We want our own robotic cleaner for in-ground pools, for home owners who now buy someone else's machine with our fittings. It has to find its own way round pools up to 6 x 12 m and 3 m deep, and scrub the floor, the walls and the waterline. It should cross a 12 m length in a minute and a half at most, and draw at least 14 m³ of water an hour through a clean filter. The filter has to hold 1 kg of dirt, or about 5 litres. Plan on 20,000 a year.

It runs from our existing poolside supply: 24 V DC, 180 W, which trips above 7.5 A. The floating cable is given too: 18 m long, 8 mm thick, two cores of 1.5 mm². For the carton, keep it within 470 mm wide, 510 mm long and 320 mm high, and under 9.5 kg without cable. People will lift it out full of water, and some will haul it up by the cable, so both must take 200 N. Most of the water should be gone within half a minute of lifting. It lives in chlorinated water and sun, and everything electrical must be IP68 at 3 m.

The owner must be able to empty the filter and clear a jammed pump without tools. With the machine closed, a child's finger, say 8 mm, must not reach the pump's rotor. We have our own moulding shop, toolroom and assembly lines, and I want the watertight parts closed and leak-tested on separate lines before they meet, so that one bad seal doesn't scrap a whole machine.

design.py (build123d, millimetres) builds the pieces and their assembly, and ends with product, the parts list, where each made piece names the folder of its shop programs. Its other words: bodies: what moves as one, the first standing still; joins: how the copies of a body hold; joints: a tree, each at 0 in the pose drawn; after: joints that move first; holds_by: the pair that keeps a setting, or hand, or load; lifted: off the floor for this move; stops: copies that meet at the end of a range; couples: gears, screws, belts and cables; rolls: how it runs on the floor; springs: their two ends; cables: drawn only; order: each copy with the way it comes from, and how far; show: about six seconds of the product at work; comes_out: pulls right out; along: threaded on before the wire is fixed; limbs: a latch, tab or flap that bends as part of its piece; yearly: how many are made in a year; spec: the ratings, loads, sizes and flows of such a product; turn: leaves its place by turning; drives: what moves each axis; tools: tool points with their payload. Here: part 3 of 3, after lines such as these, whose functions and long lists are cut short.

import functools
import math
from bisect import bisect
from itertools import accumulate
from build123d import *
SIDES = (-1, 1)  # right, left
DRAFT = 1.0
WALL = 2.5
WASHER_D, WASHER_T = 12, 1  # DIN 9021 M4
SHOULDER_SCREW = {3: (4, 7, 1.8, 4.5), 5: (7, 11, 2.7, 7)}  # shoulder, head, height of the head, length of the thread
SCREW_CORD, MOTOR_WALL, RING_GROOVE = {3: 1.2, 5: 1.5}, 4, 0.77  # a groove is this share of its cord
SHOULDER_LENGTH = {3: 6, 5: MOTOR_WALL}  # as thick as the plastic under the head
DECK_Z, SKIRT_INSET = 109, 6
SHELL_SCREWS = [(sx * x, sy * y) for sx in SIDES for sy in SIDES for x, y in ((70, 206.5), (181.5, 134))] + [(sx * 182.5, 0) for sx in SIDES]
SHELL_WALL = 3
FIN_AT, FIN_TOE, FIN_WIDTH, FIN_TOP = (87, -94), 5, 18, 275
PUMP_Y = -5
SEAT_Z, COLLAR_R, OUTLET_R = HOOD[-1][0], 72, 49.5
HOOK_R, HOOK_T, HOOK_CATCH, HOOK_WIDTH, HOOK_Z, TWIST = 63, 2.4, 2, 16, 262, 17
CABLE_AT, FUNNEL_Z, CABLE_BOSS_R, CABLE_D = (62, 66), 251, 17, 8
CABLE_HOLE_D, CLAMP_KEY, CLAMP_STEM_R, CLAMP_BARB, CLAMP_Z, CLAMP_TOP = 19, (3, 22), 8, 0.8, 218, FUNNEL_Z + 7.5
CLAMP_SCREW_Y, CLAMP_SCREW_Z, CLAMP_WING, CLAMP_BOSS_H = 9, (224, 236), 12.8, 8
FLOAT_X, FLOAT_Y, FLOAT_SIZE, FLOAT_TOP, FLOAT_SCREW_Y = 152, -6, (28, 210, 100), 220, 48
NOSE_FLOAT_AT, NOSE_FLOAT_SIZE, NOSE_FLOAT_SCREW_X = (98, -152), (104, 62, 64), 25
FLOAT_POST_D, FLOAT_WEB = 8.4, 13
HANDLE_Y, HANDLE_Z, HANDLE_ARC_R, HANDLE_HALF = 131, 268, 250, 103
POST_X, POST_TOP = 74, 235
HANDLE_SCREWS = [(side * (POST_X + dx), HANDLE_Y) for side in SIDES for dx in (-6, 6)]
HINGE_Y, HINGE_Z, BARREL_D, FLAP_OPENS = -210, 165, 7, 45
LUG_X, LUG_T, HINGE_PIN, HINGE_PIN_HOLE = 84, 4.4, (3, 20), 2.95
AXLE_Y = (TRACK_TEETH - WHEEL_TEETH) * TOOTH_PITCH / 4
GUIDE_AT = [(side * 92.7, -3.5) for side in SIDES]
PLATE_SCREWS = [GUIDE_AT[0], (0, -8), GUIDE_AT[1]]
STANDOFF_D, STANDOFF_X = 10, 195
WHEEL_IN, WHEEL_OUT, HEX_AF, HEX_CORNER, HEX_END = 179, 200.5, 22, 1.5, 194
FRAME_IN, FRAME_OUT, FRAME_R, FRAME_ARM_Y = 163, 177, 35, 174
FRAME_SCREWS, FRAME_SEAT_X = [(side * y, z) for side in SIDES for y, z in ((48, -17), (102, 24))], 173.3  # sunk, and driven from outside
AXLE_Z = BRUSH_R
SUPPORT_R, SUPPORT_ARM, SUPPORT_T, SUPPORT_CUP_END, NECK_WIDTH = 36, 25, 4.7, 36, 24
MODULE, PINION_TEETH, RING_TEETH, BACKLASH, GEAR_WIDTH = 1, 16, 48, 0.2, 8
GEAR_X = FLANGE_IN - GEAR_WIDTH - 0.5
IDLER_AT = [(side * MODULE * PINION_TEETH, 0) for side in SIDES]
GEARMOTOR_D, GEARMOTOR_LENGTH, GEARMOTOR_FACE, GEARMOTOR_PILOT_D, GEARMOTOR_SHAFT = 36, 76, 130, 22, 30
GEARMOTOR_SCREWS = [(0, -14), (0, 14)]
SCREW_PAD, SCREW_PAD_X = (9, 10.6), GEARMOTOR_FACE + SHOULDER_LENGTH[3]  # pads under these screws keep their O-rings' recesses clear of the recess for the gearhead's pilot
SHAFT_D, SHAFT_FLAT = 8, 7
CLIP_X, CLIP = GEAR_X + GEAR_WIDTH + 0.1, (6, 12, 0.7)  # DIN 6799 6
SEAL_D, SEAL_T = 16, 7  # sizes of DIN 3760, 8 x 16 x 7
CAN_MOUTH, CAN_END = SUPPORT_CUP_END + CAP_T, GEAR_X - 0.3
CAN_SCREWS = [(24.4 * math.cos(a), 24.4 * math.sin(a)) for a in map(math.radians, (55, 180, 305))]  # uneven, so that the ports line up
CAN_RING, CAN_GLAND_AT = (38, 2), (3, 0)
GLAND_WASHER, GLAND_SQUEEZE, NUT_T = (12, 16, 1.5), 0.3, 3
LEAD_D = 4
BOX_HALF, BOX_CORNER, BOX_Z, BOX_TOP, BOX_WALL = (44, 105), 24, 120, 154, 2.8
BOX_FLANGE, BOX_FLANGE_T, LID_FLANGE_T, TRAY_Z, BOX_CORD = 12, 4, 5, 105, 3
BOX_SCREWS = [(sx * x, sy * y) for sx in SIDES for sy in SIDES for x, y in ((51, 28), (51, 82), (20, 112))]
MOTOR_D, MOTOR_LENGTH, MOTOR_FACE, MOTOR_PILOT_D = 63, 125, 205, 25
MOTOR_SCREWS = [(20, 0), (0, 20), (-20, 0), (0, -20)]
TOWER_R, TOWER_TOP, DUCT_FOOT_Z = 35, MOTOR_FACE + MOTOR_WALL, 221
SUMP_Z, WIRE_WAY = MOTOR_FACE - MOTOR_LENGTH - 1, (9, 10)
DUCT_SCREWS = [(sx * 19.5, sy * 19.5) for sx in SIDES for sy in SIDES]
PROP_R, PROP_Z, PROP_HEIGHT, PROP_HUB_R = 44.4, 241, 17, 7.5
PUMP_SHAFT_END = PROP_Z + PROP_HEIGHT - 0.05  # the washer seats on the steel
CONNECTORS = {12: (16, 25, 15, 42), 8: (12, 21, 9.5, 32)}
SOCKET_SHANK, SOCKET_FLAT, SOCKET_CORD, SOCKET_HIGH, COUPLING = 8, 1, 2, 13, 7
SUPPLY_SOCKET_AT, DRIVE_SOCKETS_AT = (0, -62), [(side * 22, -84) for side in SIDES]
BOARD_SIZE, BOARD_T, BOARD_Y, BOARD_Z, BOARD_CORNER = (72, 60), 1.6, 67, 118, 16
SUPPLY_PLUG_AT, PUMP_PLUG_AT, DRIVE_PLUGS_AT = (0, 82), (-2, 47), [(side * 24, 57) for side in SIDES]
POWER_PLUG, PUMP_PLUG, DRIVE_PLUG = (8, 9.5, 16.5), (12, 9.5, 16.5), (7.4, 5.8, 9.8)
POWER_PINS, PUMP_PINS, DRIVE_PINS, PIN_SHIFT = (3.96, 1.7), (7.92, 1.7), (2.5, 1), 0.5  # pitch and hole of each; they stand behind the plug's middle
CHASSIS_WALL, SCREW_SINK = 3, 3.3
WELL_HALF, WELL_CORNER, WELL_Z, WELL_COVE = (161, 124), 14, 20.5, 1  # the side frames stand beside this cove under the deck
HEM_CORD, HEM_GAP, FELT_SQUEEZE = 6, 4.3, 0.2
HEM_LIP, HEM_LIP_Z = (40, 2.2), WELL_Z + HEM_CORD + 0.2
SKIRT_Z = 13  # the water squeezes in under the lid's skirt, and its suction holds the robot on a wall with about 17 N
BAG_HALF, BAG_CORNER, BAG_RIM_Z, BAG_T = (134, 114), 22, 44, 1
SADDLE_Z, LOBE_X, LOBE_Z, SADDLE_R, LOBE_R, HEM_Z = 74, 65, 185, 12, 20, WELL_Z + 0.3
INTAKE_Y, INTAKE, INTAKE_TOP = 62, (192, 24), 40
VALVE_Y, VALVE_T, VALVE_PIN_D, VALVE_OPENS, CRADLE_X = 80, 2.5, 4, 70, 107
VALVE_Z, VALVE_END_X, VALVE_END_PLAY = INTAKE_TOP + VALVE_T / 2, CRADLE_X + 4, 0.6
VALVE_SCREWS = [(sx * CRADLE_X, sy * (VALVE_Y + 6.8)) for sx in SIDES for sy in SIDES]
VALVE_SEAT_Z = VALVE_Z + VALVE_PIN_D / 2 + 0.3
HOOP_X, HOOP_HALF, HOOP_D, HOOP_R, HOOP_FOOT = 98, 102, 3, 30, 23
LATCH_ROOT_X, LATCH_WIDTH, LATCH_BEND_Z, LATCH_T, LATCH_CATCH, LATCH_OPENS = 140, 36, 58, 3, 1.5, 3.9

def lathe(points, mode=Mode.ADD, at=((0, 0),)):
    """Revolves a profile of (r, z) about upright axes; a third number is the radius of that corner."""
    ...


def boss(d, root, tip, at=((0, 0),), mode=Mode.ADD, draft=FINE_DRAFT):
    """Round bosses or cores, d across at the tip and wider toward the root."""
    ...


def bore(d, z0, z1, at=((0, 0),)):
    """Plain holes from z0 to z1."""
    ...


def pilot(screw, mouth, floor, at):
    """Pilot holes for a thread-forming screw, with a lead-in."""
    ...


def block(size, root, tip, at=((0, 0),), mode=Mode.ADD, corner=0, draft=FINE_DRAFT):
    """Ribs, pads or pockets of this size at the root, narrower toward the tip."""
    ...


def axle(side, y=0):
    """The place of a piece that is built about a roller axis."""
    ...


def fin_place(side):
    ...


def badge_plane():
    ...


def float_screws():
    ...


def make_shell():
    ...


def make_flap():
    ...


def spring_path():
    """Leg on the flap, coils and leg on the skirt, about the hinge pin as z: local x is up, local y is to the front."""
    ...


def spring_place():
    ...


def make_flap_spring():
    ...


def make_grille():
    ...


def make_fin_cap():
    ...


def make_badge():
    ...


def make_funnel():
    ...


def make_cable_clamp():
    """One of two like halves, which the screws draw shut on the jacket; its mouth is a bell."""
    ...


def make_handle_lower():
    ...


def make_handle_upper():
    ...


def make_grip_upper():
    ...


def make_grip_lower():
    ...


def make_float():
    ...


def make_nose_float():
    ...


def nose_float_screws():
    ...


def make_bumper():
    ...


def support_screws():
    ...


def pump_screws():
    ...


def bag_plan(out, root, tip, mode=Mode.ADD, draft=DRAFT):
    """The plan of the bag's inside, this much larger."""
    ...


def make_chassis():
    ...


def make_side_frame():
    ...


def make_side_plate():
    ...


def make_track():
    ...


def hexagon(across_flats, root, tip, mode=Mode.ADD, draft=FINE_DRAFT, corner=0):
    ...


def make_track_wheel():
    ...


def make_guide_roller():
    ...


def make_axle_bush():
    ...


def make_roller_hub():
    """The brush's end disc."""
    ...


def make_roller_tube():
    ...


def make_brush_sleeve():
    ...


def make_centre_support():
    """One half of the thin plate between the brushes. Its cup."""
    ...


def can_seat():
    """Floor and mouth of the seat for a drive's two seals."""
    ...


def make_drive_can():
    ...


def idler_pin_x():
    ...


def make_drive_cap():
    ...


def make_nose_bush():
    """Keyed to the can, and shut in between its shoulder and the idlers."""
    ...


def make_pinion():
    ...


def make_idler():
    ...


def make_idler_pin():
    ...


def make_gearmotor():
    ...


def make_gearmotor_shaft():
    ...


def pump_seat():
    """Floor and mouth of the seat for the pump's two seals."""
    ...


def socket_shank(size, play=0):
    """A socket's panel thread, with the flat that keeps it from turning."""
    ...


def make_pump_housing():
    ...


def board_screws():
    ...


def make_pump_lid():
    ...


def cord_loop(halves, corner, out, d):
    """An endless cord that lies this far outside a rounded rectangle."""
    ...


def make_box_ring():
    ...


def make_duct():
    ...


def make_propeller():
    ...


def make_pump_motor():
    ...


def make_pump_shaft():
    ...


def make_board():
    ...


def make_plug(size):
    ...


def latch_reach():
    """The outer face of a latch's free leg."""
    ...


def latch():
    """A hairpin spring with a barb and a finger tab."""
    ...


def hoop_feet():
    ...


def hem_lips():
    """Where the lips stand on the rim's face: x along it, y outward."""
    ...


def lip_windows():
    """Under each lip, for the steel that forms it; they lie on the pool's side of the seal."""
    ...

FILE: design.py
def make_bottom_lid():
    under, intakes = WELL_Z - WALL, [(0, side * INTAKE_Y) for side in SIDES]
    with BuildPart() as part:
        block([2 * half for half in WELL_HALF], WELL_Z, SKIRT_Z, corner=WELL_CORNER, draft=DRAFT)
        block([2 * (half - 2.2) for half in WELL_HALF], SKIRT_Z, under, mode=Mode.SUBTRACT, corner=WELL_CORNER - 2.2, draft=DRAFT)
        with BuildPart():  # the rim that carries the bag
            bag_plan(-HEM_GAP, WELL_Z, BAG_RIM_Z)
            bag_plan(-HEM_GAP - 2.2, BAG_RIM_Z, WELL_Z, Mode.SUBTRACT)
        with BuildPart(mode=Mode.PRIVATE) as lip:
            block((HEM_LIP[0], 2 * HEM_LIP[1]), HEM_LIP_Z, HEM_LIP_Z + 4, draft=25)
        add([place * lip.part for place in hem_lips()])
        add(lip_windows(), mode=Mode.SUBTRACT)
        block([size + 2 * WALL for size in INTAKE], WELL_Z, INTAKE_TOP, intakes, corner=4 + WALL)
        block(INTAKE, under, INTAKE_TOP, intakes, Mode.SUBTRACT, 4)
        block((2, 2 * INTAKE_Y - INTAKE[1] - 2), WELL_Z, WELL_Z + 8, [(x, 0) for x in (-70, 0, 70)])
        block((72, 2), under, SKIRT_Z, [(side * 106, y) for side in SIDES for y in (-16, -8, 0, 8, 16)])  # from these to the latches, under the plate
        # locating ribs just inside the well
        block((14, 2), WELL_Z, WELL_Z + 4, [(sx * 138, sy * (WELL_HALF[1] - CHASSIS_WALL - 1.3)) for sx in SIDES for sy in SIDES], draft=6)
        block((2, 50), WELL_Z, WELL_Z + 4, [(sx * (WELL_HALF[0] - CHASSIS_WALL - 1.3), sy * 78) for sx in SIDES for sy in SIDES], draft=6)
        # cradles and end stops of the intake flaps, and sockets of the bag's hoops
        block((2, 7), WELL_Z, VALVE_SEAT_Z, [(sx * (VALVE_END_X + VALVE_END_PLAY + 0.8), sy * VALVE_Y) for sx in SIDES for sy in SIDES])
        block((WALL, 10), WELL_Z, VALVE_SEAT_Z, [(x, math.copysign(VALVE_Y, y)) for x, y in VALVE_SCREWS])
        boss(8.4, WELL_Z, VALVE_SEAT_Z, VALVE_SCREWS)
        block((6, VALVE_PIN_D + 0.5), VALVE_SEAT_Z, VALVE_Z - VALVE_PIN_D / 2 - 0.05, [(x, math.copysign(VALVE_Y, y)) for x, y in VALVE_SCREWS], Mode.SUBTRACT)
        pilot(4.2, VALVE_SEAT_Z, WELL_Z + 1, VALVE_SCREWS)
        boss(HOOP_D + 4.4, WELL_Z, BAG_RIM_Z - 3, hoop_feet())
        lathe([(0, HOOP_FOOT), (HOOP_D / 2 - 0.04, HOOP_FOOT), (HOOP_D / 2 - 0.04, BAG_RIM_Z - 3.6), (HOOP_D / 2 + 0.5, BAG_RIM_Z - 3), (0, BAG_RIM_Z - 3)], Mode.SUBTRACT, hoop_feet())
        # the latches stand in notches
        notch = WELL_HALF[0] + 2 - LATCH_ROOT_X - LATCH_T
        block((notch, LATCH_WIDTH + 3), SKIRT_Z, WELL_Z, [(side * (LATCH_ROOT_X + LATCH_T - 0.2 + notch / 2), 0) for side in SIDES], Mode.SUBTRACT, draft=0)
        add([latch(), Rot(0, 0, 180) * latch()])
    return part.part


def make_intake_flap():
    half, reach, opens = CRADLE_X - WALL / 2 - VALVE_END_PLAY, VALVE_Y - INTAKE_Y + INTAKE[1] / 2 + WALL, math.radians(VALVE_OPENS)
    tail = (VALVE_Z - WELL_Z - VALVE_T / 2 * math.cos(opens)) / math.sin(opens)
    with BuildPart() as part:
        with BuildSketch(Plane.XY.offset(-VALVE_T / 2)):
            with Locations((0, (1.5 - reach) / 2)):
                RectangleRounded(2 * half, reach + 1.5, 1)
            with Locations([(side * half / 2, 0) for side in SIDES]):
                Rectangle(8, tail, align=(Align.CENTER, Align.MIN))  # tails, which stop on the lid's floor
        extrude(amount=VALVE_T)
        block((INTAKE[0] - 8, 2), -VALVE_T / 2, -VALVE_T / 2 - 7, [(0, INTAKE_Y - VALVE_Y + side * 7) for side in SIDES], draft=DRAFT)  # ribs, which hang into the intake
        with Locations([(side * (VALVE_END_X - 6), 0) for side in SIDES]):
            Cylinder(VALVE_PIN_D / 2, 12, rotation=(0, 90, 0))
    return part.part


def bag_body(grow=0):
    """All that lies under the bag's roof: a lobe over each hoop, and a saddle under the pump."""
    x, end, top, floor = LOBE_X - grow, BAG_HALF[0] + 5, LOBE_Z + grow, SADDLE_Z + grow
    with BuildPart() as part:
        with BuildSketch(Plane.XZ) as side:
            Polygon((-end, HEM_Z), (end, HEM_Z), (end, top), (x, top), (x, floor), (-x, floor), (-x, top), (-end, top), align=None)
            for z, radius in ((floor, SADDLE_R - grow), (top, LOBE_R + grow)):
                fillet([v for v in side.vertices() if abs(abs(v.X) - x) < 0.01 and abs(v.Y - z) < 0.01], radius)
        extrude(amount=BAG_HALF[1] + 5, both=True)
    return part.part


def make_bag_wall():
    """The rear half of the bag's wall."""
    with BuildPart() as part:
        bag_plan(BAG_T, HEM_Z, LOBE_Z, draft=0)
        bag_plan(0, HEM_Z, LOBE_Z, Mode.SUBTRACT, 0)
        add(bag_body(), mode=Mode.INTERSECT)
        split(bisect_by=Plane.XZ, keep=Keep.BOTTOM)
    return part.part


def make_bag_roof():
    with BuildPart() as part:
        bag_plan(BAG_T, SADDLE_Z, LOBE_Z + BAG_T, draft=0)
        add(bag_body(BAG_T), mode=Mode.INTERSECT)
        add(bag_body(), mode=Mode.SUBTRACT)
    return part.part


def make_hem_cord():
    return cord_loop(BAG_HALF, BAG_CORNER, FELT_SQUEEZE - HEM_CORD / 2, HEM_CORD)


def make_hoop():
    top = LOBE_Z - HOOP_D / 2
    with BuildPart() as part:
        with BuildLine(Plane.YZ):
            FilletPolyline((-HOOP_HALF, HOOP_FOOT), (-HOOP_HALF, top), (HOOP_HALF, top), (HOOP_HALF, HOOP_FOOT), radius=HOOP_R)
        with BuildSketch(Plane((0, -HOOP_HALF, HOOP_FOOT))):
            Circle(HOOP_D / 2)
        sweep()
    return part.part


# ---------------------------------------------------------------- standard parts


def pan_head(d, head_d, head_h, length, point, tip_r):
    with BuildPart() as part:
        lathe([(0, -length), (tip_r, -length), (d / 2, point - length), (d / 2, 0), (head_d / 2, 0), (head_d / 2, 0.5 * head_h), (0.44 * head_d, 0.78 * head_h), (0.31 * head_d, head_h), (0, head_h)])
        for size in ((d, 0.22 * d), (0.22 * d, d)):
            block(size, head_h, 0.4 * head_h, mode=Mode.SUBTRACT, draft=0)
    return part.part


def make_tapping_screw(d, length):
    return pan_head(d, 1.9 * d, 0.83 * d, length, 0.8 * d, 0.1 * d)


def make_propeller_screw():
    return pan_head(4, 8, 3.1, 10, 0.48, 1.52)


def make_shoulder_screw(d):
    shoulder_d, head_d, head_h, thread = SHOULDER_SCREW[d]
    step, tip = -SHOULDER_LENGTH[d], -SHOULDER_LENGTH[d] - thread
    with BuildPart() as part:
        lathe([(0, tip), (0.38 * d, tip), (d / 2, tip + 0.12 * d), (d / 2, step), (shoulder_d / 2, step), (shoulder_d / 2, 0), (head_d / 2, 0), (head_d / 2, head_h - 0.3), (head_d / 2 - 0.3, head_h), (0, head_h)])
        block((head_d, 0.25 * d), head_h, head_h / 2, mode=Mode.SUBTRACT, draft=0)
    return part.part


def make_washer(bore_d, d, t):
    with BuildPart() as part:
        lathe([(bore_d / 2, 0), (d / 2, 0), (d / 2, t), (bore_d / 2, t)])
    return part.part


def make_clip():
    with BuildPart() as part:
        add(make_washer(*CLIP))
        block((CLIP[1], 5.2), 0, CLIP[2], [(CLIP[1] / 2, 0)], Mode.SUBTRACT, draft=0)
    return part.part


def make_pin(d, length):
    with BuildPart() as part:
        lathe([(0, 0), (0.4 * d, 0), (d / 2, 0.1 * d), (d / 2, length - 0.1 * d), (0.4 * d, length), (0, length)])
    return part.part


def make_o_ring(bore_d, cord):
    with BuildPart() as part:
        Torus((bore_d + cord) / 2, cord / 2)
    return part.part


def make_shaft_seal():
    r, lip = SEAL_D / 2 + 0.1, SHAFT_D / 2 - 0.2
    with BuildPart() as part:
        lathe([(lip + 0.5, 0), (r - 0.4, 0), (r, 0.5), (r, SEAL_T), (r - 1.3, SEAL_T), (r - 1.3, 1.8), (lip + 1.5, 1.8), (lip + 1.3, SEAL_T - 1), (lip + 0.4, SEAL_T - 1), (lip, SEAL_T - 2), (lip, SEAL_T - 3), (lip + 0.5, 2)])
    return part.part


def make_gland():
    """M12, drawn tight, with its seal closed on the lead."""
    d, flats, high = 12, 15, 22
    with BuildPart() as part:
        r = 0.56 * flats
        lathe([(0, -8), (d / 2, -8), (d / 2, 0), (0.4 * flats, 0), (0.4 * flats, 5.5), (r, 5.5), (r, high - 6), (r - 0.5, high - 4.9), (0.4 * flats, high), (0, high)])
        hexagon(flats, 0, 3.5, draft=0)
        bore(d - 5.5, -8, high - 3)
        bore(LEAD_D, high - 3, high)
    return part.part


def make_lock_nut(d):
    with BuildPart() as part:
        hexagon(d + 5, 0, NUT_T, draft=0)
        bore(d, 0, NUT_T)
    return part.part


def socket_ring(size):
    return CONNECTORS[size][0] + 1, SOCKET_CORD


def make_socket(size):
    """Its flange bears on the box, round an O-ring in a groove. The supply's plug goes over the barrel, a drive's into it."""
    r, flange, groove = socket_ring(size)[0] / 2 - 0.1, CONNECTORS[size][1] / 2, RING_GROOVE * SOCKET_CORD
    outer, inner = (6, 4.2) if size == 12 else (5.2, 4)
    with BuildPart() as part:
        lathe([(0, 0), (r, 0), (r, groove), (r + 1.3 * SOCKET_CORD, groove), (r + 1.3 * SOCKET_CORD, 0), (flange, 0), (flange, 3), (outer, 3), (outer, SOCKET_HIGH - 0.4), (outer - 0.4, SOCKET_HIGH), (inner, SOCKET_HIGH), (inner, SOCKET_HIGH - COUPLING), (0, SOCKET_HIGH - COUPLING)])
        add(socket_shank(size))
    return part.part


def make_cable_plug(size):
    """Moulded onto its cable; the origin is where it seats on the socket's mouth."""
    r, top = CONNECTORS[size][2] / 2, CONNECTORS[size][3] - COUPLING
    with BuildPart() as part:
        lathe([(0, 0), (r, 0), (r, 6), (r - 1, 6), (r - 0.3, 9), (r - 0.3, top - 12), (0.68 * r, top), (0, top)])
        if size == 12:
            lathe([(6, 0), (6, -COUPLING), (r, -COUPLING), (r, 0)])
        else:
            boss(size, 0, -COUPLING, draft=0)
    return part.part


# ---------------------------------------------------------------- assembly

CORNERS = [(side, end * AXLE_Y) for end in SIDES for side in SIDES]  # front right, front left, rear right, rear left
FRONT = CORNERS[:2]
PUMP, HANDLE = Pos(0, PUMP_Y), Pos(0, HANDLE_Y, HANDLE_Z)
FLIP = Rot(180, 0, 0)
BOARD_TOP, DECK_TOP = BOARD_Z + BOARD_T, DECK_Z + CHASSIS_WALL
PLUG_SEAT_Z, GLAND_X = BOX_TOP + SOCKET_HIGH, SUPPORT_CUP_END - GLAND_WASHER[2] + GLAND_SQUEEZE


def up(places, z):
    return [Pos(x, y, z) for x, y in places]


def down(places, z):
    return [Pos(x, y, z) * FLIP for x, y in places]


def on_axles(where, places):
    return [axle(side, y) * place for side, y in where for place in places]


if __name__ == "__main__":
    middles = [(side, 0) for side in SIDES]
    cap, foam, nose_foam, side_frame, side_plate, track = make_fin_cap(), make_float(), make_nose_float(), make_side_frame(), make_side_plate(), make_track()
    wheel, guide, bush, hub, tube, sleeve, support = make_track_wheel(), make_guide_roller(), make_axle_bush(), make_roller_hub(), make_roller_tube(), make_brush_sleeve(), make_centre_support()
    can, can_cap, nose_bush, pinion, idler, gearmotor, gear_shaft = make_drive_can(), make_drive_cap(), make_nose_bush(), make_pinion(), make_idler(), make_gearmotor(), make_gearmotor_shaft()
    seal, can_ring, idler_pin, hinge_pin, valve, hoop = make_shaft_seal(), make_o_ring(*CAN_RING), make_idler_pin(), make_pin(*HINGE_PIN), make_intake_flap(), make_hoop()
    gland, gland_washer, lock_nut, washer = make_gland(), make_washer(*GLAND_WASHER), make_lock_nut(12), make_washer(4.3, WASHER_D, WASHER_T)
    drive_plug, clip = make_plug(DRIVE_PLUG), make_clip()
    m3, m5, ring3, ring5 = make_shoulder_screw(3), make_shoulder_screw(5), *[make_o_ring(SHOULDER_SCREW[d][0], SCREW_CORD[d]) for d in (3, 5)]
    clamp, bag_wall, drive_socket, drive_socket_ring, lead_plug = make_cable_clamp(), make_bag_wall(), make_socket(8), make_o_ring(*socket_ring(8)), make_cable_plug(8)
    halves = [Pos(*CABLE_AT) * Rot(0, 0, turn) for turn in (0, 180)]
    ring_z, nut_z = BOX_TOP + RING_GROOVE * SOCKET_CORD / 2, BOX_TOP - BOX_WALL - NUT_T
    screw = functools.cache(make_tapping_screw)
    drive_seals = [Pos(0, 0, can_seat()[0] + k * SEAL_T) for k in range(2)]
    float_posts = down(float_screws(), FLOAT_TOP - FLOAT_WEB) + up(nose_float_screws(), DECK_TOP + FLOAT_WEB)
    assembly = Compound(children=[
        Pos() * make_chassis(),  # Chassis-1
        Pos() * make_bumper(),  # Bumper-1
        Pos() * make_shell(),  # Shell-1
        *[place * screw(3.5, 32) for place in down(SHELL_SCREWS, DECK_Z + SCREW_SINK)],  # Shell screw
        PUMP * make_grille(),  # Grille-1
        *[fin_place(side) * Pos(0, 0, FIN_TOP) * cap for side in SIDES],  # Fin cap
        badge_plane().location * make_badge(),  # Badge-1
        *[place * clamp for place in halves],  # Cable clamp
        *[place * Plane.YZ.location * Pos(-CLAMP_SCREW_Y, z, WALL) * screw(2.9, 9.5) for place in halves for z in CLAMP_SCREW_Z],  # Clamp screw

        Pos(*CABLE_AT, FUNNEL_Z) * make_funnel(),  # Cable funnel-1
        HANDLE * make_handle_lower(),  # Handle lower half-1
        HANDLE * make_handle_upper(),  # Handle upper half-1
        HANDLE * make_grip_lower(),  # Lower grip-1
        HANDLE * make_grip_upper(),  # Upper grip-1
        *[place * screw(4.2, 32) for place in down(HANDLE_SCREWS, POST_TOP - SHELL_WALL)],  # Handle screw
        Pos() * make_flap(),  # Drain flap-1
        spring_place() * make_flap_spring(),  # Flap spring-1
        *[Pos(side * (LUG_X + LUG_T / 2 - 0.3), HINGE_Y, HINGE_Z) * Rot(0, -90 * side, 0) * hinge_pin for side in SIDES],  # Hinge pin
        *[Pos(side * FLOAT_X, FLOAT_Y) * foam for side in SIDES],  # Float
        *[Pos(side * NOSE_FLOAT_AT[0], NOSE_FLOAT_AT[1], DECK_TOP) * nose_foam for side in SIDES],  # Nose float
        *[place * washer for place in float_posts],  # Float washer
        *[place * Pos(0, 0, WASHER_T) * screw(4.2, 13) for place in float_posts],  # Float screw
        *[axle(*at) * support for at in CORNERS],  # Centre support
        *[place * screw(3.5, 13) for place in up(support_screws(), DECK_TOP)],  # Support screw
        *[axle(*at) * can for at in FRONT],  # Drive can
        *[axle(*at) * can_cap for at in FRONT],  # Drive cap
        *[axle(*at) * Pos(0, 0, CAN_MOUTH - RING_GROOVE * CAN_RING[1] / 2) * can_ring for at in FRONT],  # Can ring
        *[place * screw(2.9, 16) for place in on_axles(FRONT, up(CAN_SCREWS, CAN_MOUTH + 4))],  # Can screw
        *[place * gland_washer for place in on_axles(FRONT, down([CAN_GLAND_AT], SUPPORT_CUP_END))],  # Gland washer
        *[place * gland for place in on_axles(FRONT, down([CAN_GLAND_AT], GLAND_X))],  # Lead gland
        *[place * lock_nut for place in on_axles(FRONT, up([CAN_GLAND_AT], CAN_MOUTH))],  # Lock nut
        *[axle(*at) * gearmotor for at in FRONT],  # Gearmotor
        *[axle(*at) * gear_shaft for at in FRONT],  # Gearmotor shaft
        *[place * ring3 for place in on_axles(FRONT, up(GEARMOTOR_SCREWS, SCREW_PAD_X - 0.85 * SCREW_CORD[3]))],  # Gearmotor screw ring
        *[place * m3 for place in on_axles(FRONT, up(GEARMOTOR_SCREWS, SCREW_PAD_X))],  # Gearmotor screw
        *[place * seal for place in on_axles(FRONT, drive_seals)],  # Shaft seal
        *[axle(*at) * nose_bush for at in FRONT],  # Nose bush
        *[axle(*at) * pinion for at in FRONT],  # Pinion
        *[axle(*at) * Pos(0, 0, CLIP_X) * clip for at in FRONT],  # Pinion clip
        *[place * idler_pin for place in on_axles(FRONT, up(IDLER_AT, idler_pin_x()))],  # Idler pin
        *[place * idler for place in on_axles(FRONT, up(IDLER_AT, 0))],  # Idler
        *[axle(*at) * tube for at in CORNERS],  # Roller tube
        *[axle(*at) * sleeve for at in CORNERS],  # Brush sleeve
        *[axle(*at) * hub for at in CORNERS],  # Roller hub
        *[axle(side) * side_frame for side in SIDES],  # Side frame
        *[place * screw(4.2, 13) for place in on_axles(middles, up(FRAME_SCREWS, FRAME_SEAT_X))],  # Frame screw
        *[axle(*at) * bush for at in CORNERS],  # Axle bush
        *[axle(*at) * wheel for at in CORNERS],  # Track wheel
        *[axle(*at) * Pos(0, 0, HEX_END + WALL) * screw(4.2, 13) for at in CORNERS],  # Wheel screw
        *[Pos(0, y, z) * axle(side) * guide for side in SIDES for y, z in GUIDE_AT],  # Guide roller
        *[axle(side) * track for side in SIDES],  # Track
        *[axle(side) * side_plate for side in SIDES],  # Side plate
        *[place * screw(4.2, 16) for place in on_axles(middles, up(PLATE_SCREWS, STANDOFF_X + WALL))],  # Plate screw
        PUMP * make_pump_housing(),  # Pump housing-1
        PUMP * make_pump_lid(),  # Pump lid-1
        PUMP * Pos(0, 0, BOX_Z - RING_GROOVE * BOX_CORD / 2) * make_box_ring(),  # Lid ring-1
        *[PUMP * place * screw(3.5, 16) for place in down(BOX_SCREWS, BOX_Z - LID_FLANGE_T)],  # Lid screw
        *[place * screw(4.2, 13) for place in up(pump_screws(), BOX_Z + BOX_FLANGE_T)],  # Pump screw
        PUMP * make_pump_motor(),  # Pump motor-1
        PUMP * make_pump_shaft(),  # Pump shaft-1
        *[PUMP * place * ring5 for place in up(MOTOR_SCREWS, TOWER_TOP - 0.85 * SCREW_CORD[5])],  # Motor screw ring
        *[PUMP * place * m5 for place in up(MOTOR_SCREWS, TOWER_TOP)],  # Motor screw
        *[PUMP * Pos(0, 0, pump_seat()[0] + k * SEAL_T) * seal for k in range(2)],  # Shaft seal
        PUMP * make_duct(),  # Duct-1
        *[PUMP * place * screw(3.5, 13) for place in up(DUCT_SCREWS, DUCT_FOOT_Z + WALL)],  # Duct screw
        PUMP * make_propeller(),  # Propeller-1
        PUMP * Pos(0, 0, PROP_Z + PROP_HEIGHT) * washer,  # Propeller washer-1
        PUMP * Pos(0, 0, PROP_Z + PROP_HEIGHT + WASHER_T) * make_propeller_screw(),  # Propeller screw-1
        PUMP * Pos(*SUPPLY_SOCKET_AT, BOX_TOP) * make_socket(12),  # Supply socket-1
        PUMP * Pos(*SUPPLY_SOCKET_AT, ring_z) * make_o_ring(*socket_ring(12)),  # Supply socket ring-1
        PUMP * Pos(*SUPPLY_SOCKET_AT, PLUG_SEAT_Z) * make_cable_plug(12),  # Supply plug-1
        PUMP * Pos(*SUPPLY_SOCKET_AT, nut_z) * make_lock_nut(16),  # Large lock nut-1
        *[PUMP * place * drive_socket for place in up(DRIVE_SOCKETS_AT, BOX_TOP)],  # Drive socket
        *[PUMP * place * drive_socket_ring for place in up(DRIVE_SOCKETS_AT, ring_z)],  # Drive socket ring
        *[PUMP * place * lead_plug for place in up(DRIVE_SOCKETS_AT, PLUG_SEAT_Z)],  # Lead plug
        *[PUMP * place * lock_nut for place in up(DRIVE_SOCKETS_AT, nut_z)],  # Lock nut
        PUMP * Pos(0, BOARD_Y, BOARD_Z) * make_board(),  # Control board-1
        *[PUMP * place * screw(2.9, 9.5) for place in up(board_screws(), BOARD_TOP)],  # Board screw
        PUMP * Pos(*SUPPLY_PLUG_AT, BOARD_TOP) * make_plug(POWER_PLUG),  # Power plug-1
        PUMP * Pos(*PUMP_PLUG_AT, BOARD_TOP) * make_plug(PUMP_PLUG),  # Pump plug-1
        *[PUMP * place * drive_plug for place in up(DRIVE_PLUGS_AT, BOARD_TOP)],  # Drive plug
        Pos() * make_bottom_lid(),  # Bottom lid-1
        *[Pos(0, side * VALVE_Y, VALVE_Z) * Rot(0, 0, 90 - 90 * side) * valve for side in SIDES],  # Intake flap
        *[place * washer for place in up(VALVE_SCREWS, VALVE_SEAT_Z)],  # Cradle washer
        *[place * screw(4.2, 13) for place in up(VALVE_SCREWS, VALVE_SEAT_Z + WASHER_T)],  # Cradle screw
        *[Pos(side * HOOP_X, 0) * hoop for side in SIDES],  # Bag hoop
        *[Rot(0, 0, turn) * bag_wall for turn in (0, 180)],  # Filter bag wall
        Pos() * make_bag_roof(),  # Filter bag roof-1
        Pos(0, 0, WELL_Z + HEM_CORD / 2) * make_hem_cord(),  # Hem cord-1
    ])

BLUE, BLACK, DARK, GREY = "#156f9c plastic", "#1b1b1d plastic", "#34363a plastic", "#55525a plastic"
STAINLESS = {"material": "stainless steel 316", "finish": "stainless steel"}
SIDE_NAMES = ("right", "left")


def made(name, material, finish, **more):
    return {name: {"folder": name.lower().replace(" ", "_"), "material": material, "finish": finish, **more}}


def tapped(d, pitch, places, mouth, end, male=False):
    return [{"male": male, "d": d, "pitch": pitch, "from": [x, y, mouth], "to": [x, y, end]} for x, y in places]


def copies(name, *numbers):
    return [f"{name}-{n}" for n in numbers]


def first(name, count):
    return copies(name, *range(1, count + 1))


def put(names, way=None, travel=0):
    step = {"put": [names] if isinstance(names, str) else names}
    return step | {"from": list(way), "travel": travel} if way else step


ABOVE, BELOW = (0, 0, 1), (0, 0, -1)


def drive_steps(n, side):
    """One sealed track drive, with its half of the centre support."""
    out, back, two = (side, 0, 0), (-side, 0, 0), (2 * n - 1, 2 * n)
    cap_steps = [put(f"Drive cap-{n}"), put(f"Gland washer-{n}", back, 10), put(f"Lead gland-{n}", back, 20), put(f"Lock nut-{n}", out, 15), put(f"Can ring-{n}", out, 15)]
    return {"group": f"drive {n}", "steps": [
        put(f"Drive can-{n}"), *[put(f"Shaft seal-{k}", out, 25) for k in two], put([f"Gearmotor-{n}", f"Gearmotor shaft-{n}"], back, 130),
        put(copies("Gearmotor screw ring", *two), out, 30), put(copies("Gearmotor screw", *two), out, 35),
        {"group": f"cap {n}", "steps": cap_steps}, put(f"@cap {n}", back, 20), put(f"Centre support-{n}", back, 40), put(copies("Can screw", 3 * n - 2, 3 * n - 1, 3 * n), out, 135),
        put(f"Nose bush-{n}", out, 25), put(f"Pinion-{n}", out, 20), put(f"Pinion clip-{n}", (0, -side, 0), 15), put(copies("Idler", *two), out, 15), put(copies("Idler pin", *two), out, 25)]}


def roller_steps(n, side):
    steps = [put(f"Roller tube-{n}"), put(f"Brush sleeve-{n}", (-side, 0, 0), 160), put(f"Roller hub-{n}", (side, 0, 0), 30)]
    return [{"group": f"roller {n}", "steps": steps}, put(f"@roller {n}", (side, 0, 0), 200)]


def side_steps(n, side):
    """Side frame, wheels, track and side plate. The track is wound on over the discs, by turning the wheels."""
    out, ends = (side, 0, 0), (n, n + 2)
    return [{"group": f"side {n}", "steps": [put(f"Side frame-{n}"), put(copies("Axle bush", *ends), out, 25)]}, put(f"@side {n}", out, 60),
            put(copies("Frame screw", *range(4 * n - 3, 4 * n + 1)), out, 40),
            put(copies("Track wheel", *ends), out, 35), put(copies("Wheel screw", *ends), out, 25),
            put(copies("Guide roller", 2 * n - 1, 2 * n), out, 35), put(f"Track-{n}") | {"in_place": "wound"}, put(f"Side plate-{n}", out, 25), put(copies("Plate screw", 3 * n - 2, 3 * n - 1, 3 * n), out, 35)]


def way(*points):
    """A cable's points on the frame, each with its direction."""
    return [["frame", list(at), list(direction)] for at, direction in points]


def drive_lead(side):
    """From its plug on the box down through the support's neck and the can's gland to the motor."""
    x, plug, top = DRIVE_SOCKETS_AT[side > 0][0], DRIVE_SOCKETS_AT[0][1] + PUMP_Y, PLUG_SEAT_Z + CONNECTORS[8][3] - COUPLING
    y, bend = side * CAN_GLAND_AT[0] - AXLE_Y, 3.5 * LEAD_D
    return way(((x, plug, top), ABOVE), ((0.9 * x, plug - 20, top + 20), (-0.1 * side, -1, 0)), ((0.5 * x, plug - 62, top - 10), (-0.15 * side, -0.7, -0.7)), ((0, y, DECK_Z + 14), BELOW),
               ((0, y, AXLE_Z + bend), BELOW), ((side * bend, y, AXLE_Z), (side, 0, 0)), ((side * (GEARMOTOR_FACE - GEARMOTOR_LENGTH - 4), y, AXLE_Z), (side, 0, 0)))


def pigtail(side, socket, plug, high, sag, level, bend):
    """From a socket past the motor to the board, with a loop that lets the lid be drawn off."""
    (x0, y0), (x1, y1), top = socket, plug, BOARD_TOP + high
    lane, rear = side * (MOTOR_D / 2 + 4.5), (0, 1, 0)
    return way(((x0, y0 + PUMP_Y, BOX_TOP - SOCKET_SHANK), BELOW), ((x0, y0 + PUMP_Y, sag + 14), BELOW), ((x0 + side * 7, y0 + PUMP_Y + 12, sag), (0.5 * side, 0.87, 0)), ((lane, PUMP_Y - 12, level), rear), ((lane, PUMP_Y + 12, level), rear),
               ((x1 + side * bend / 2, y1 + PUMP_Y - 0.87 * bend, top + bend), (-0.5 * side, 0.87, 0)), ((x1, y1 + PUMP_Y, top), BELOW))


def pump_wire(side):
    """From the plug down the sump's wire way to the motor's rear end, which leaves slack when the lid is drawn off."""
    x, plug, top, case = side * 2, PUMP_PLUG_AT[1] + PUMP_Y, BOARD_TOP + POWER_PLUG[2], PUMP_Y + MOTOR_D / 2
    pole, run = PUMP_PLUG_AT[0] + side * PUMP_PINS[0] / 2, case + 2
    span = math.hypot(x - pole, run - plug)
    return way(((pole, plug, top), ABOVE), (((pole + x) / 2, (plug + run) / 2, top + span / 2), ((x - pole) / span, (run - plug) / span, 0)), ((x, run, top), BELOW),
               ((x, run, SUMP_Z + 16), BELOW), ((x, case - 0.2, SUMP_Z + 8), (0, -0.5, -0.87)))


def floating_cable():
    """From the funnel's throat to its plug, with slack for a hand that reaches up through the well. The 18 m outside are left out."""
    (x, y), plug, top, r = CABLE_AT, SUPPLY_SOCKET_AT[1] + PUMP_Y, PLUG_SEAT_Z + CONNECTORS[12][3] - COUPLING, 3.25 * CABLE_D
    return way(((x, y, FUNNEL_Z + 8), BELOW), ((x, y, CLAMP_Z), BELOW), ((x, y - r, CLAMP_Z - r), (0, -1, 0)), ((x - 1, plug + 38, top + r - 8), (-0.1, -0.9, 0.42)),
               ((r, plug, top + r), (-1, 0, 0)), ((0, plug, top), BELOW))


def hinge(name, moves, at, on="frame", axis=(1, 0, 0), **more):
    return {"name": name, "type": "hinge", "on": on, "moves": moves, "at": list(at), "axis": list(axis), **more}


PAIRS = list(zip((1, 2), SIDES, SIDE_NAMES))
ROLLERS = [(n, side, y, f"{SIDE_NAMES[side > 0]} {'rear roller' if y > 0 else 'drive'}") for n, (side, y) in enumerate(CORNERS, 1)]
GUIDES = [(2 * n - 1 + k, side, y, z, f"{name} guide {k + 1}") for n, side, name in PAIRS for k, (y, z) in enumerate(GUIDE_AT)]
IDLERS = [(2 * n - 1 + k, side, side * y - AXLE_Y, f"{name} idler {k + 1}") for n, side, name in PAIRS for k, (y, _) in enumerate(IDLER_AT)]
GEARMOTOR = "brushed DC motor 36 mm, 24 V 15 W, with 19:1 gearhead, 155 rpm, 0.6 N m, stainless shaft 8 x 30 with flat and groove"
PUMP_MOTOR = "brushed DC motor 63 x 125, 24 V 80 W, 2800 rpm, 0.27 N m, with thermal cut-out 100 C, stainless shaft 8 with flat and M4 end, on two 608 bearings"
BOARD_PLUGS = ["Power plug-1", "Pump plug-1", *first("Drive plug", 2)]
LATCH_MIDDLE, LATCH_LEG = (LATCH_ROOT_X + latch_reach()) / 2, latch_reach() - 0.6 - LATCH_T / 2
SPRING_TIPS = [list((spring_place() * Pos(edge @ end)).position) for edge, end in zip(spring_path()[::2], (0, 1))]

product = {
    "name": "Tracked robotic pool cleaner",
    "yearly": 20000,
    "pieces": {
        **made("Shell", "ASA", BLUE), **made("Drain flap", "ASA", BLUE), **made("Bumper", "PP", GREY), **made("Chassis", "ASA", DARK),
        **made("Grille", "ASA", BLACK), **made("Fin cap", "TPE", BLACK), **made("Badge", "ASA", "white plastic"), **made("Cable funnel", "TPE", "#1478c8 plastic"), **made("Cable clamp", "PP-GF30", BLACK),
        **made("Handle lower half", "ASA", BLACK), **made("Handle upper half", "ASA", BLACK), **made("Lower grip", "TPE", "#2a2a2c plastic"), **made("Upper grip", "TPE", "#2a2a2c plastic"),
        **made("Flap spring", "stainless spring steel 301", "stainless steel", flexible=True),
        **made("Float", "foam", "white plastic"), **made("Nose float", "foam", "white plastic"),  # closed-cell expanded PP, 50 g a litre
        **made("Side frame", "ASA", DARK), **made("Side plate", "ASA", "#414448 plastic"), **made("Track wheel", "acetal (POM)", BLACK),
        **made("Guide roller", "acetal (POM)", BLACK), **made("Axle bush", "acetal (POM)", "white plastic"), **made("Roller hub", "PBT-GF30", BLACK), **made("Roller tube", "ABS", BLACK),
        **made("Track", "TPU", BLACK),  # polyether grade of 95 Shore A
        **made("Brush sleeve", "rubber EPDM", BLACK),  # 50 Shore A
        **made("Centre support", "acetal (POM)", BLACK),
        **made("Drive can", "PP-GF30", BLACK), **made("Drive cap", "PP-GF30", BLACK), **made("Nose bush", "acetal (POM)", "white plastic"),
        **made("Pinion", "sintered stainless steel", "stainless steel"), **made("Idler", "acetal (POM)", "white plastic"), **made("Idler pin", "stainless steel 316", "stainless steel"),
        **made("Pump housing", "PP-GF30", BLACK), **made("Pump lid", "PP-GF30", BLACK), **made("Duct", "ABS", BLACK), **made("Propeller", "PA6-GF30", BLACK),
        **made("Control board", "FR4", "green plastic"),
        **made("Bottom lid", "PP", DARK), **made("Bag hoop", "stainless steel 316", "stainless steel"),
        **made("Intake flap", "PVC", GREY),  # heavier than water, so that it falls shut
        **made("Filter bag wall", "felt", "white"), **made("Filter bag roof", "felt", "white"),  # polyester needle felt, which doesn't fray: the panels are overlocked edge to edge
        "Hem cord": {"bought": f"endless cord {HEM_CORD} mm, closed-cell EPDM foam on an elastic core", "material": "foam", "finish": "black rubber", "grams": 14},
        "Gearmotor": {"bought": GEARMOTOR, "finish": "steel", "grams": 370, "threads": tapped(3, 0.5, GEARMOTOR_SCREWS, GEARMOTOR_FACE, GEARMOTOR_FACE - 7)},  # two of its four holes are used and drawn
        "Gearmotor shaft": {"bought": GEARMOTOR, **STAINLESS, "grams": 15},
        "Pump motor": {"bought": PUMP_MOTOR, "finish": "steel", "grams": 1650, "threads": tapped(5, 0.8, MOTOR_SCREWS, MOTOR_FACE, MOTOR_FACE - 9)},
        "Pump shaft": {"bought": PUMP_MOTOR, **STAINLESS, "grams": 29, "threads": tapped(4, 0.7, [(0, 0)], PUMP_SHAFT_END, PUMP_SHAFT_END - 12)},
        # each pair has waterproof grease between its lips
        "Shaft seal": {"bought": "pressure-rated radial lip seal 8x16x7, type BABSL, 5 bar at 3000 rpm, stainless spring", "material": "rubber FKM", "finish": "black rubber", "grams": 2},
        "Can ring": {"bought": f"ORING {CAN_RING[0]}x{CAN_RING[1]}", "material": "rubber EPDM"},
        "Lid ring": {"bought": f"O-ring 174 x {BOX_CORD}, EPDM", "material": "rubber EPDM", "finish": "black rubber", "grams": 5},
        "Lead gland": {"bought": "GLAND M12"},
        "Gland washer": {"bought": "entry thread sealing washer {} x {} x {}, EPDM".format(*GLAND_WASHER), "material": "rubber EPDM", "finish": "black rubber", "grams": 0.2},
        **{name: {"bought": f"gland lock nut M{d} x 1.5", **STAINLESS, "grams": grams, "threads": tapped(d, 1.5, [(0, 0)], 0, NUT_T)} for name, d, grams in (("Lock nut", 12, 3), ("Large lock nut", 16, 4))},
        **{name: {"bought": f"{kind} panel socket, IP68, {rating}, M{CONNECTORS[size][0]} x 1.5 with flat, with wires", **STAINLESS, "grams": grams,
                  "threads": tapped(CONNECTORS[size][0], 1.5, [(0, 0)], 0, -SOCKET_SHANK, True) + tapped(size, 1, [(0, 0)], SOCKET_HIGH, SOCKET_HIGH - COUPLING, size == 12)}
           for name, size, kind, rating, grams in (("Supply socket", 12, "M12 T-coded", "63 V 12 A", 20), ("Drive socket", 8, "M8 A-coded", "30 V 4 A", 10))},
        **{name: {"bought": f"{kind} cable plug, moulded on, IP68, {rating}", "material": "PA6", "finish": BLACK, "grams": grams, "threads": tapped(size, 1, [(0, 0)], 0, -COUPLING, size == 8)}
           for name, size, kind, rating, grams in (("Supply plug", 12, "M12 T-coded", "63 V 12 A", 15), ("Lead plug", 8, "M8 A-coded", "30 V 4 A", 5))},
        **{f"{name} socket ring": {"bought": "ORING {}x{}".format(*socket_ring(size)), "material": "rubber EPDM"} for name, size in (("Supply", 12), ("Drive", 8))},
        # each header and its plug are drawn as one piece; only the header is soldered
        "Power plug": {"bought": "keyed 2-pole header and plug JST VH, 10 A", "material": "PA6", "finish": "white plastic", "grams": 1.5},
        "Pump plug": {"bought": "keyed 3-way header and plug JST VH, B2P3-VH with the middle post left out, 10 A", "material": "PA6", "finish": "white plastic", "grams": 2},
        "Drive plug": {"bought": "keyed 2-pole header and plug JST XH, 3 A", "material": "PA6", "finish": "white plastic", "grams": 0.6},
        "Hinge pin": {"bought": "grooved pin ISO 8745 {} x {}".format(*HINGE_PIN), **STAINLESS, "grams": 1.1},  # its ridges, 3.2 across, bite into the lug; drawn plain
        "Pinion clip": {"bought": f"DIN6799 {CLIP[0]}", **STAINLESS},
        **{f"{name} screw ring": {"bought": f"ORING {SHOULDER_SCREW[d][0]}x{SCREW_CORD[d]}", "material": "rubber EPDM"} for name, d in (("Gearmotor", 3), ("Motor", 5))},
        **{f"{name} screw": {"bought": f"shoulder screw DIN 923 M{d} x {SHOULDER_LENGTH[d]}, with locking patch", **STAINLESS, "grams": grams,
                             "threads": tapped(d, pitch, [(0, 0)], -SHOULDER_LENGTH[d], -SHOULDER_LENGTH[d] - SHOULDER_SCREW[d][3], True)} for name, d, pitch, grams in (("Gearmotor", 3, 0.5, 1.3), ("Motor", 5, 0.8, 4.1))},
        **{f"{name} washer": {"bought": "washer DIN 9021 M4", **STAINLESS, "grams": 0.8} for name in ("Float", "Cradle", "Propeller")},
        # the ISO 7045 screw is bought with a locking patch
        **{f"{name} screw": {"bought": size, **STAINLESS} for name, size in {
            "Shell": "TAPPING 3.5x32", "Clamp": "TAPPING 2.9x9.5", "Handle": "TAPPING 4.2x32", "Float": "TAPPING 4.2x13", "Support": "TAPPING 3.5x13", "Can": "TAPPING 2.9x16",
            "Frame": "TAPPING 4.2x13", "Wheel": "TAPPING 4.2x13", "Plate": "TAPPING 4.2x16", "Lid": "TAPPING 3.5x16", "Pump": "TAPPING 4.2x13", "Duct": "TAPPING 3.5x13",
            "Board": "TAPPING 2.9x9.5", "Cradle": "TAPPING 4.2x13", "Propeller": "ISO7045 M4x10"}.items()},
    },
    "bodies": {
        "frame": ["Chassis-1"],
        **{name: [f"{piece}-{n}" for piece in ("Roller hub", "Roller tube", "Brush sleeve", "Track wheel", "Wheel screw")] for n, _, _, name in ROLLERS},
        **{f"{name} pinion": [f"Pinion-{n}", f"Pinion clip-{n}", f"Gearmotor shaft-{n}"] for n, _, name in PAIRS},
        **{name: [f"Idler-{n}"] for n, _, _, name in IDLERS},
        **{name: [f"Guide roller-{n}"] for n, _, _, _, name in GUIDES},
        "propeller": ["Propeller-1", "Pump shaft-1", "Propeller washer-1", "Propeller screw-1"],
        "drain flap": ["Drain flap-1"],
        "bottom lid": ["Bottom lid-1", *first("Filter bag wall", 2), "Filter bag roof-1", "Hem cord-1", *first("Bag hoop", 2), *first("Cradle washer", 4), *first("Cradle screw", 4)],
        "front intake": ["Intake flap-1"], "rear intake": ["Intake flap-2"],
    },
    "joins": [
        ["Lower grip-1", "Handle lower half-1", "overmould"], ["Upper grip-1", "Handle upper half-1", "overmould"],
        ["Badge-1", "Shell-1", "glue"], ["Grille-1", "Shell-1", "snap"], *[["Cable funnel-1", name, "snap"] for name in first("Cable clamp", 2)],
        [*first("Filter bag wall", 2), "sew"], *[[wall, name, "sew"] for wall in first("Filter bag wall", 2) for name in ("Filter bag roof-1", "Hem cord-1")],
        ["Hem cord-1", "Bottom lid-1", "snap"],
        *[[name, "Shell-1", "snap"] for name in first("Fin cap", 2)], *[[name, "Shell-1", "press"] for name in first("Hinge pin", 2)],
        *[[name, "Bottom lid-1", "press"] for name in first("Bag hoop", 2)],
        *[[name, "Control board-1", "solder"] for name in BOARD_PLUGS],
        *[[name, "Pump housing-1", "press"] for name in copies("Shaft seal", 5, 6)],
        *[[name, f"Drive can-{n}", "press"] for n in (1, 2) for name in (*copies("Shaft seal", 2 * n - 1, 2 * n), *copies("Idler pin", 2 * n - 1, 2 * n), f"Nose bush-{n}")],
        *[[f"Pinion clip-{n}", f"Gearmotor shaft-{n}", "snap"] for n in (1, 2)],
        *[[f"{piece}-{n}", f"Roller tube-{n}", "press"] for n in range(1, 5) for piece in ("Roller hub", "Brush sleeve")],
        *[[f"Axle bush-{n}", f"Side frame-{2 - n % 2}", "press"] for n in range(1, 5)],
    ],
    "joints": [
        *[hinge(name, name, (side * (FRAME_IN + FRAME_OUT) / 2, y, AXLE_Z)) for _, side, y, name in ROLLERS],
        *[hinge(f"{name} pinion", f"{name} pinion", (side * GEAR_X, -AXLE_Y, AXLE_Z)) for _, side, name in PAIRS],
        *[hinge(name, name, (side * GEAR_X, y, AXLE_Z)) for _, side, y, name in IDLERS],
        *[hinge(name, name, (side * (WHEEL_IN + STANDOFF_X) / 2, y, AXLE_Z + z)) for _, side, y, z, name in GUIDES],
        hinge("propeller", "propeller", (0, PUMP_Y, MOTOR_FACE), axis=ABOVE),
        hinge("drain flap", "drain flap", (0, HINGE_Y, HINGE_Z), range=[0, FLAP_OPENS]),
        {"name": "bottom lid", "type": "slide", "on": "frame", "moves": "bottom lid", "at": [0, 0, WELL_Z], "axis": list(BELOW), "range": [0, LOBE_Z], "comes_out": True, "lifted": True,
         "after": {f"{name} latch": LATCH_OPENS for name in SIDE_NAMES}, "holds_by": ["Bottom lid-1", "Chassis-1"]},
        *[hinge(f"{end} intake", f"{end} intake", (0, side * VALVE_Y, VALVE_Z), "bottom lid", (-side, 0, 0), range=[0, VALVE_OPENS], holds_by="load") for side, end in zip(SIDES, ("front", "rear"))],
    ],
    "limbs": [{"name": f"{name} latch", "of": "Bottom lid-1", "at": [side * LATCH_LEG, 0, LATCH_BEND_Z], "axis": [0, side, 0], "range": [0, LATCH_OPENS],
               "box": [[min(side * LATCH_MIDDLE, side * WELL_HALF[0]), -LATCH_WIDTH / 2 - 0.7, 0], [max(side * LATCH_MIDDLE, side * WELL_HALF[0]), LATCH_WIDTH / 2 + 0.7, LATCH_BEND_Z]]} for _, side, name in PAIRS],
    "stops": [{"joint": "drain flap", "at": at, "between": ["Drain flap-1", "Shell-1"]} for at in (0, FLAP_OPENS)]
    + [{"joint": f"{end} intake", "at": at, "between": [f"Intake flap-{n}", "Bottom lid-1"]} for n, end in ((1, "front"), (2, "rear")) for at in (0, VALVE_OPENS)],
    "springs": [{"copy": "Flap spring-1", "from": ["frame", SPRING_TIPS[1]], "to": ["drain flap", SPRING_TIPS[0]]}],
    "couples": [
        *[{"follows": name, "drive": f"{SIDE_NAMES[side > 0]} drive", "ratio": RING_TEETH / PINION_TEETH, "between": [f"Idler-{n}", f"Roller hub-{(n + 1) // 2}"]} for n, side, _, name in IDLERS],
        *[{"follows": f"{name} pinion", "drive": f"{name} idler 1", "ratio": -1, "between": [f"Pinion-{n}", f"Idler-{2 * n - 1}"]} for n, _, name in PAIRS],
        *[{"follows": f"{name} rear roller", "drive": f"{name} drive", "between": [f"Track wheel-{n + 2}", f"Track wheel-{n}"], "belt": f"Track-{n}"} for n, _, name in PAIRS],
        *[{"follows": name, "drive": f"{SIDE_NAMES[side > 0]} drive", "between": [f"Guide roller-{n}", f"Track wheel-{(n + 1) // 2}"], "belt": f"Track-{(n + 1) // 2}"} for n, side, _, _, name in GUIDES],
    ],
    # it runs on its tracks and its folded brushes together
    "rolls": {"along": [0, -1, 0], "wheels": [[name, f"Brush sleeve-{n}"] for n, _, _, name in ROLLERS]},
    "drives": [*[{"joint": f"{name} drive", "by": [f"Gearmotor-{n}", f"Gearmotor shaft-{n}"], "rated": 1.6, "peak": 2.9, "speed": 310, "brake": False} for n, _, name in PAIRS],
               {"joint": "propeller", "by": ["Pump motor-1", "Pump shaft-1"], "rated": 0.27, "peak": 0.4, "speed": 16800, "brake": False}],
    "tools": [{"on": "Bottom lid-1", "at": [0, 0, WELL_Z], "payload_kg": 1}],  # the dirt in the bag
    # 24 V from the poolside supply, whose switch is the stop and which cuts out above 7.5 A: floating cable, M12 plug and socket, two wires of 1.25 mm2 to J1.
    # Plugs, wires and copper up to the pump bear that current; F1, 10 A, only guards them against a stronger supply.
    # 5 V, 20 mA, from regulator U1 behind fuse F4, 0.5 A, for controller U2, amplifier U5 and tilt switch SW1, all on the board.
    # Pump motor, 4.5 A, limited to 6.5 A by U2 and guarded by its own thermal cut-out: MOSFET Q1, whose shunt amplifier U5 reads at 0.5 V an ampere, J4, two wires of 1 mm2.
    # Right and left gearmotors, 0.9 A, limited to 1.5 A: fuses F2 and F3, 2 A, bridges U3 and U4 with shunts, J2 and J3, M8 socket and plug, a lead of 2 x 0.34 mm2 each.
    # The tracks slip long before the motors stall: against an obstacle each draws about 0.2 A more than in free travel, which is 66 mV on its shunt.
    # U2's program, which starts the pump before the tracks, throttles it to hold all three motors to 7 A together, does the walls and waterline first,
    # steers, and reverses on that rise or when a leg's time is up, is left out
    # There are no brakes, encoders or fans. The box and each drive are closed and leak-tested on their own, and then plugged together.
    "cables": [
        {"d": CABLE_D, "finish": "blue rubber", "through": floating_cable()},
        *[{"d": LEAD_D, "finish": "black rubber", "through": drive_lead(side)} for side in SIDES],
        *[{"d": 3, "finish": "black plastic", "through": pigtail(side, socket, plug, DRIVE_PLUG[2], 114, 129, 11)} for side, socket, plug in zip(SIDES, DRIVE_SOCKETS_AT, DRIVE_PLUGS_AT)],
        *[{"d": 2.2, "finish": f"{colour} plastic", "through": pigtail(side, (2 * side, SUPPLY_SOCKET_AT[1]), (2 * side, SUPPLY_PLUG_AT[1]), POWER_PLUG[2], 124, 146, 10)} for side, colour in zip(SIDES, ("red", "black"))],
        *[{"d": 2.2, "finish": f"{colour} plastic", "through": pump_wire(side)} for side, colour in zip(SIDES, ("red", "black"))],
    ],
    "order": [
        put("Chassis-1"),
        *[step for n, side, _ in PAIRS for step in (drive_steps(n, side), put(f"@drive {n}", BELOW, 110))],
        put("Centre support-3", BELOW, 110), put("Centre support-4", BELOW, 110), put(first("Support screw", 8), ABOVE, 30),
        {"group": "pump", "steps": [
            put("Pump housing-1"), put("Shaft seal-5", ABOVE, 25), put("Shaft seal-6", ABOVE, 25),
            put(["Supply socket ring-1", *first("Drive socket ring", 2)], ABOVE, 20), put(["Supply socket-1", *first("Drive socket", 2)], ABOVE, 20), put(["Large lock nut-1", *copies("Lock nut", 3, 4)], BELOW, 40),
            put(["Pump motor-1", "Pump shaft-1"], BELOW, 160), put(first("Motor screw ring", 4), ABOVE, 55), put(first("Motor screw", 4), ABOVE, 65),
            {"group": "pump lid", "steps": [
                put("Pump lid-1"), put("Lid ring-1", ABOVE, 15),
                {"group": "board", "steps": [put("Control board-1"), put(BOARD_PLUGS, ABOVE, 10)]},
                put("@board", ABOVE, 20), put(first("Board screw", 4), ABOVE, 30)]},
            put("@pump lid", BELOW, 55), put(first("Lid screw", 12), BELOW, 30),
            put("Duct-1", ABOVE, 50), put(first("Duct screw", 4), ABOVE, 60), put("Propeller-1", ABOVE, 35), put("Propeller washer-1", ABOVE, 15), put("Propeller screw-1", ABOVE, 25)]},
        put("@pump", ABOVE, 70), put(first("Pump screw", 4), ABOVE, 30), put(first("Lead plug", 2), ABOVE, 30),
        put(first("Nose float", 2), ABOVE, 30), put(copies("Float washer", 5, 6, 7, 8), ABOVE, 55), put(copies("Float screw", 5, 6, 7, 8), ABOVE, 70), put("Bumper-1", ABOVE, 160),
        {"group": "top", "steps": [
            put("Shell-1"), put("Grille-1", ABOVE, 25) | {"turn": {"at": [0, PUMP_Y, SEAT_Z], "axis": list(ABOVE), "angle": TWIST}}, put(first("Fin cap", 2), ABOVE, 15),
            put("Badge-1", [round(v, 3) for v in badge_plane().z_dir], 15),
            {"group": "clamp", "steps": [put("Cable clamp-1"), put("Cable clamp-2", (-1, 0, 0), 15), put(copies("Clamp screw", 1, 2), (1, 0, 0), 20), put(copies("Clamp screw", 3, 4), (-1, 0, 0), 20)]},
            put("@clamp", BELOW, 135), put("Cable funnel-1", ABOVE, 30),
            *[step for half in ("lower", "upper") for step in (
                {"group": f"{half} handle", "steps": [put(f"Handle {half} half-1"), put(f"{half.title()} grip-1", ABOVE if half == "upper" else BELOW, 25)]}, put(f"@{half} handle", ABOVE, 55))],
            put(first("Handle screw", 4), BELOW, 140), put(first("Float", 2), BELOW, 100), put(first("Float washer", 4), BELOW, 95), put(first("Float screw", 4), BELOW, 110),
            put("Drain flap-1", (0, -0.6, 0.8), 40), put("Flap spring-1", (0, -0.8, 0.6), 30), *[put(f"Hinge pin-{n}", (side, 0, 0), 25) for n, side, _ in PAIRS]]},
        put("@top", ABOVE, 160), put(first("Shell screw", 10), BELOW, 130), put("Supply plug-1") | {"path": [[0, 0, 12], [85, 0, 0], [0, 0, -220]]},
        *[step for n, side, _, _ in ROLLERS for step in roller_steps(n, side)],
        *[step for n, side, _ in PAIRS for step in side_steps(n, side)],
        {"group": "filter", "steps": [
            put("Bottom lid-1"), put(first("Intake flap", 2), ABOVE, 25), put(first("Cradle washer", 4), ABOVE, 20), put(first("Cradle screw", 4), ABOVE, 30),
            put(first("Bag hoop", 2), ABOVE, 40),
            {"group": "bag", "steps": [put("Filter bag wall-1"), put("Filter bag wall-2", (0, -1, 0), 20), put("Filter bag roof-1", ABOVE, 120), put("Hem cord-1", BELOW, 15)]}, put("@bag", ABOVE, 170)]},
        put("@filter", BELOW, 180),
    ],
    "show": [
        {"move": {"propeller": 720, "front intake": 60, "rear intake": 60}, "seconds": 0.8, "steady": True},
        {"move": {"propeller": 2160, "roll": 300}, "seconds": 1.6, "steady": True},
        {"move": {"propeller": 3600, "roll": 0}, "seconds": 1.6, "steady": True},
        {"move": {"front intake": 0, "rear intake": 0, "drain flap": FLAP_OPENS}, "seconds": 1.2},
        {"move": {"drain flap": 0}, "seconds": 0.8},
    ],
    "spec": {"size": [420, 458, 285], "grams": 7700, "volts": 24, "watts": 150, "ip": 68,
             # lifted from the pool by its handle or hauled up by its cable, full of water
             "loads": [{"on": "Handle lower half-1", "newtons": 200, "way": [0, 1, 0]}, {"on": "Bottom lid-1", "newtons": 160, "way": list(BELOW)},
                       {"on": "Cable clamp-1", "newtons": 200, "way": list(ABOVE)}]},
}
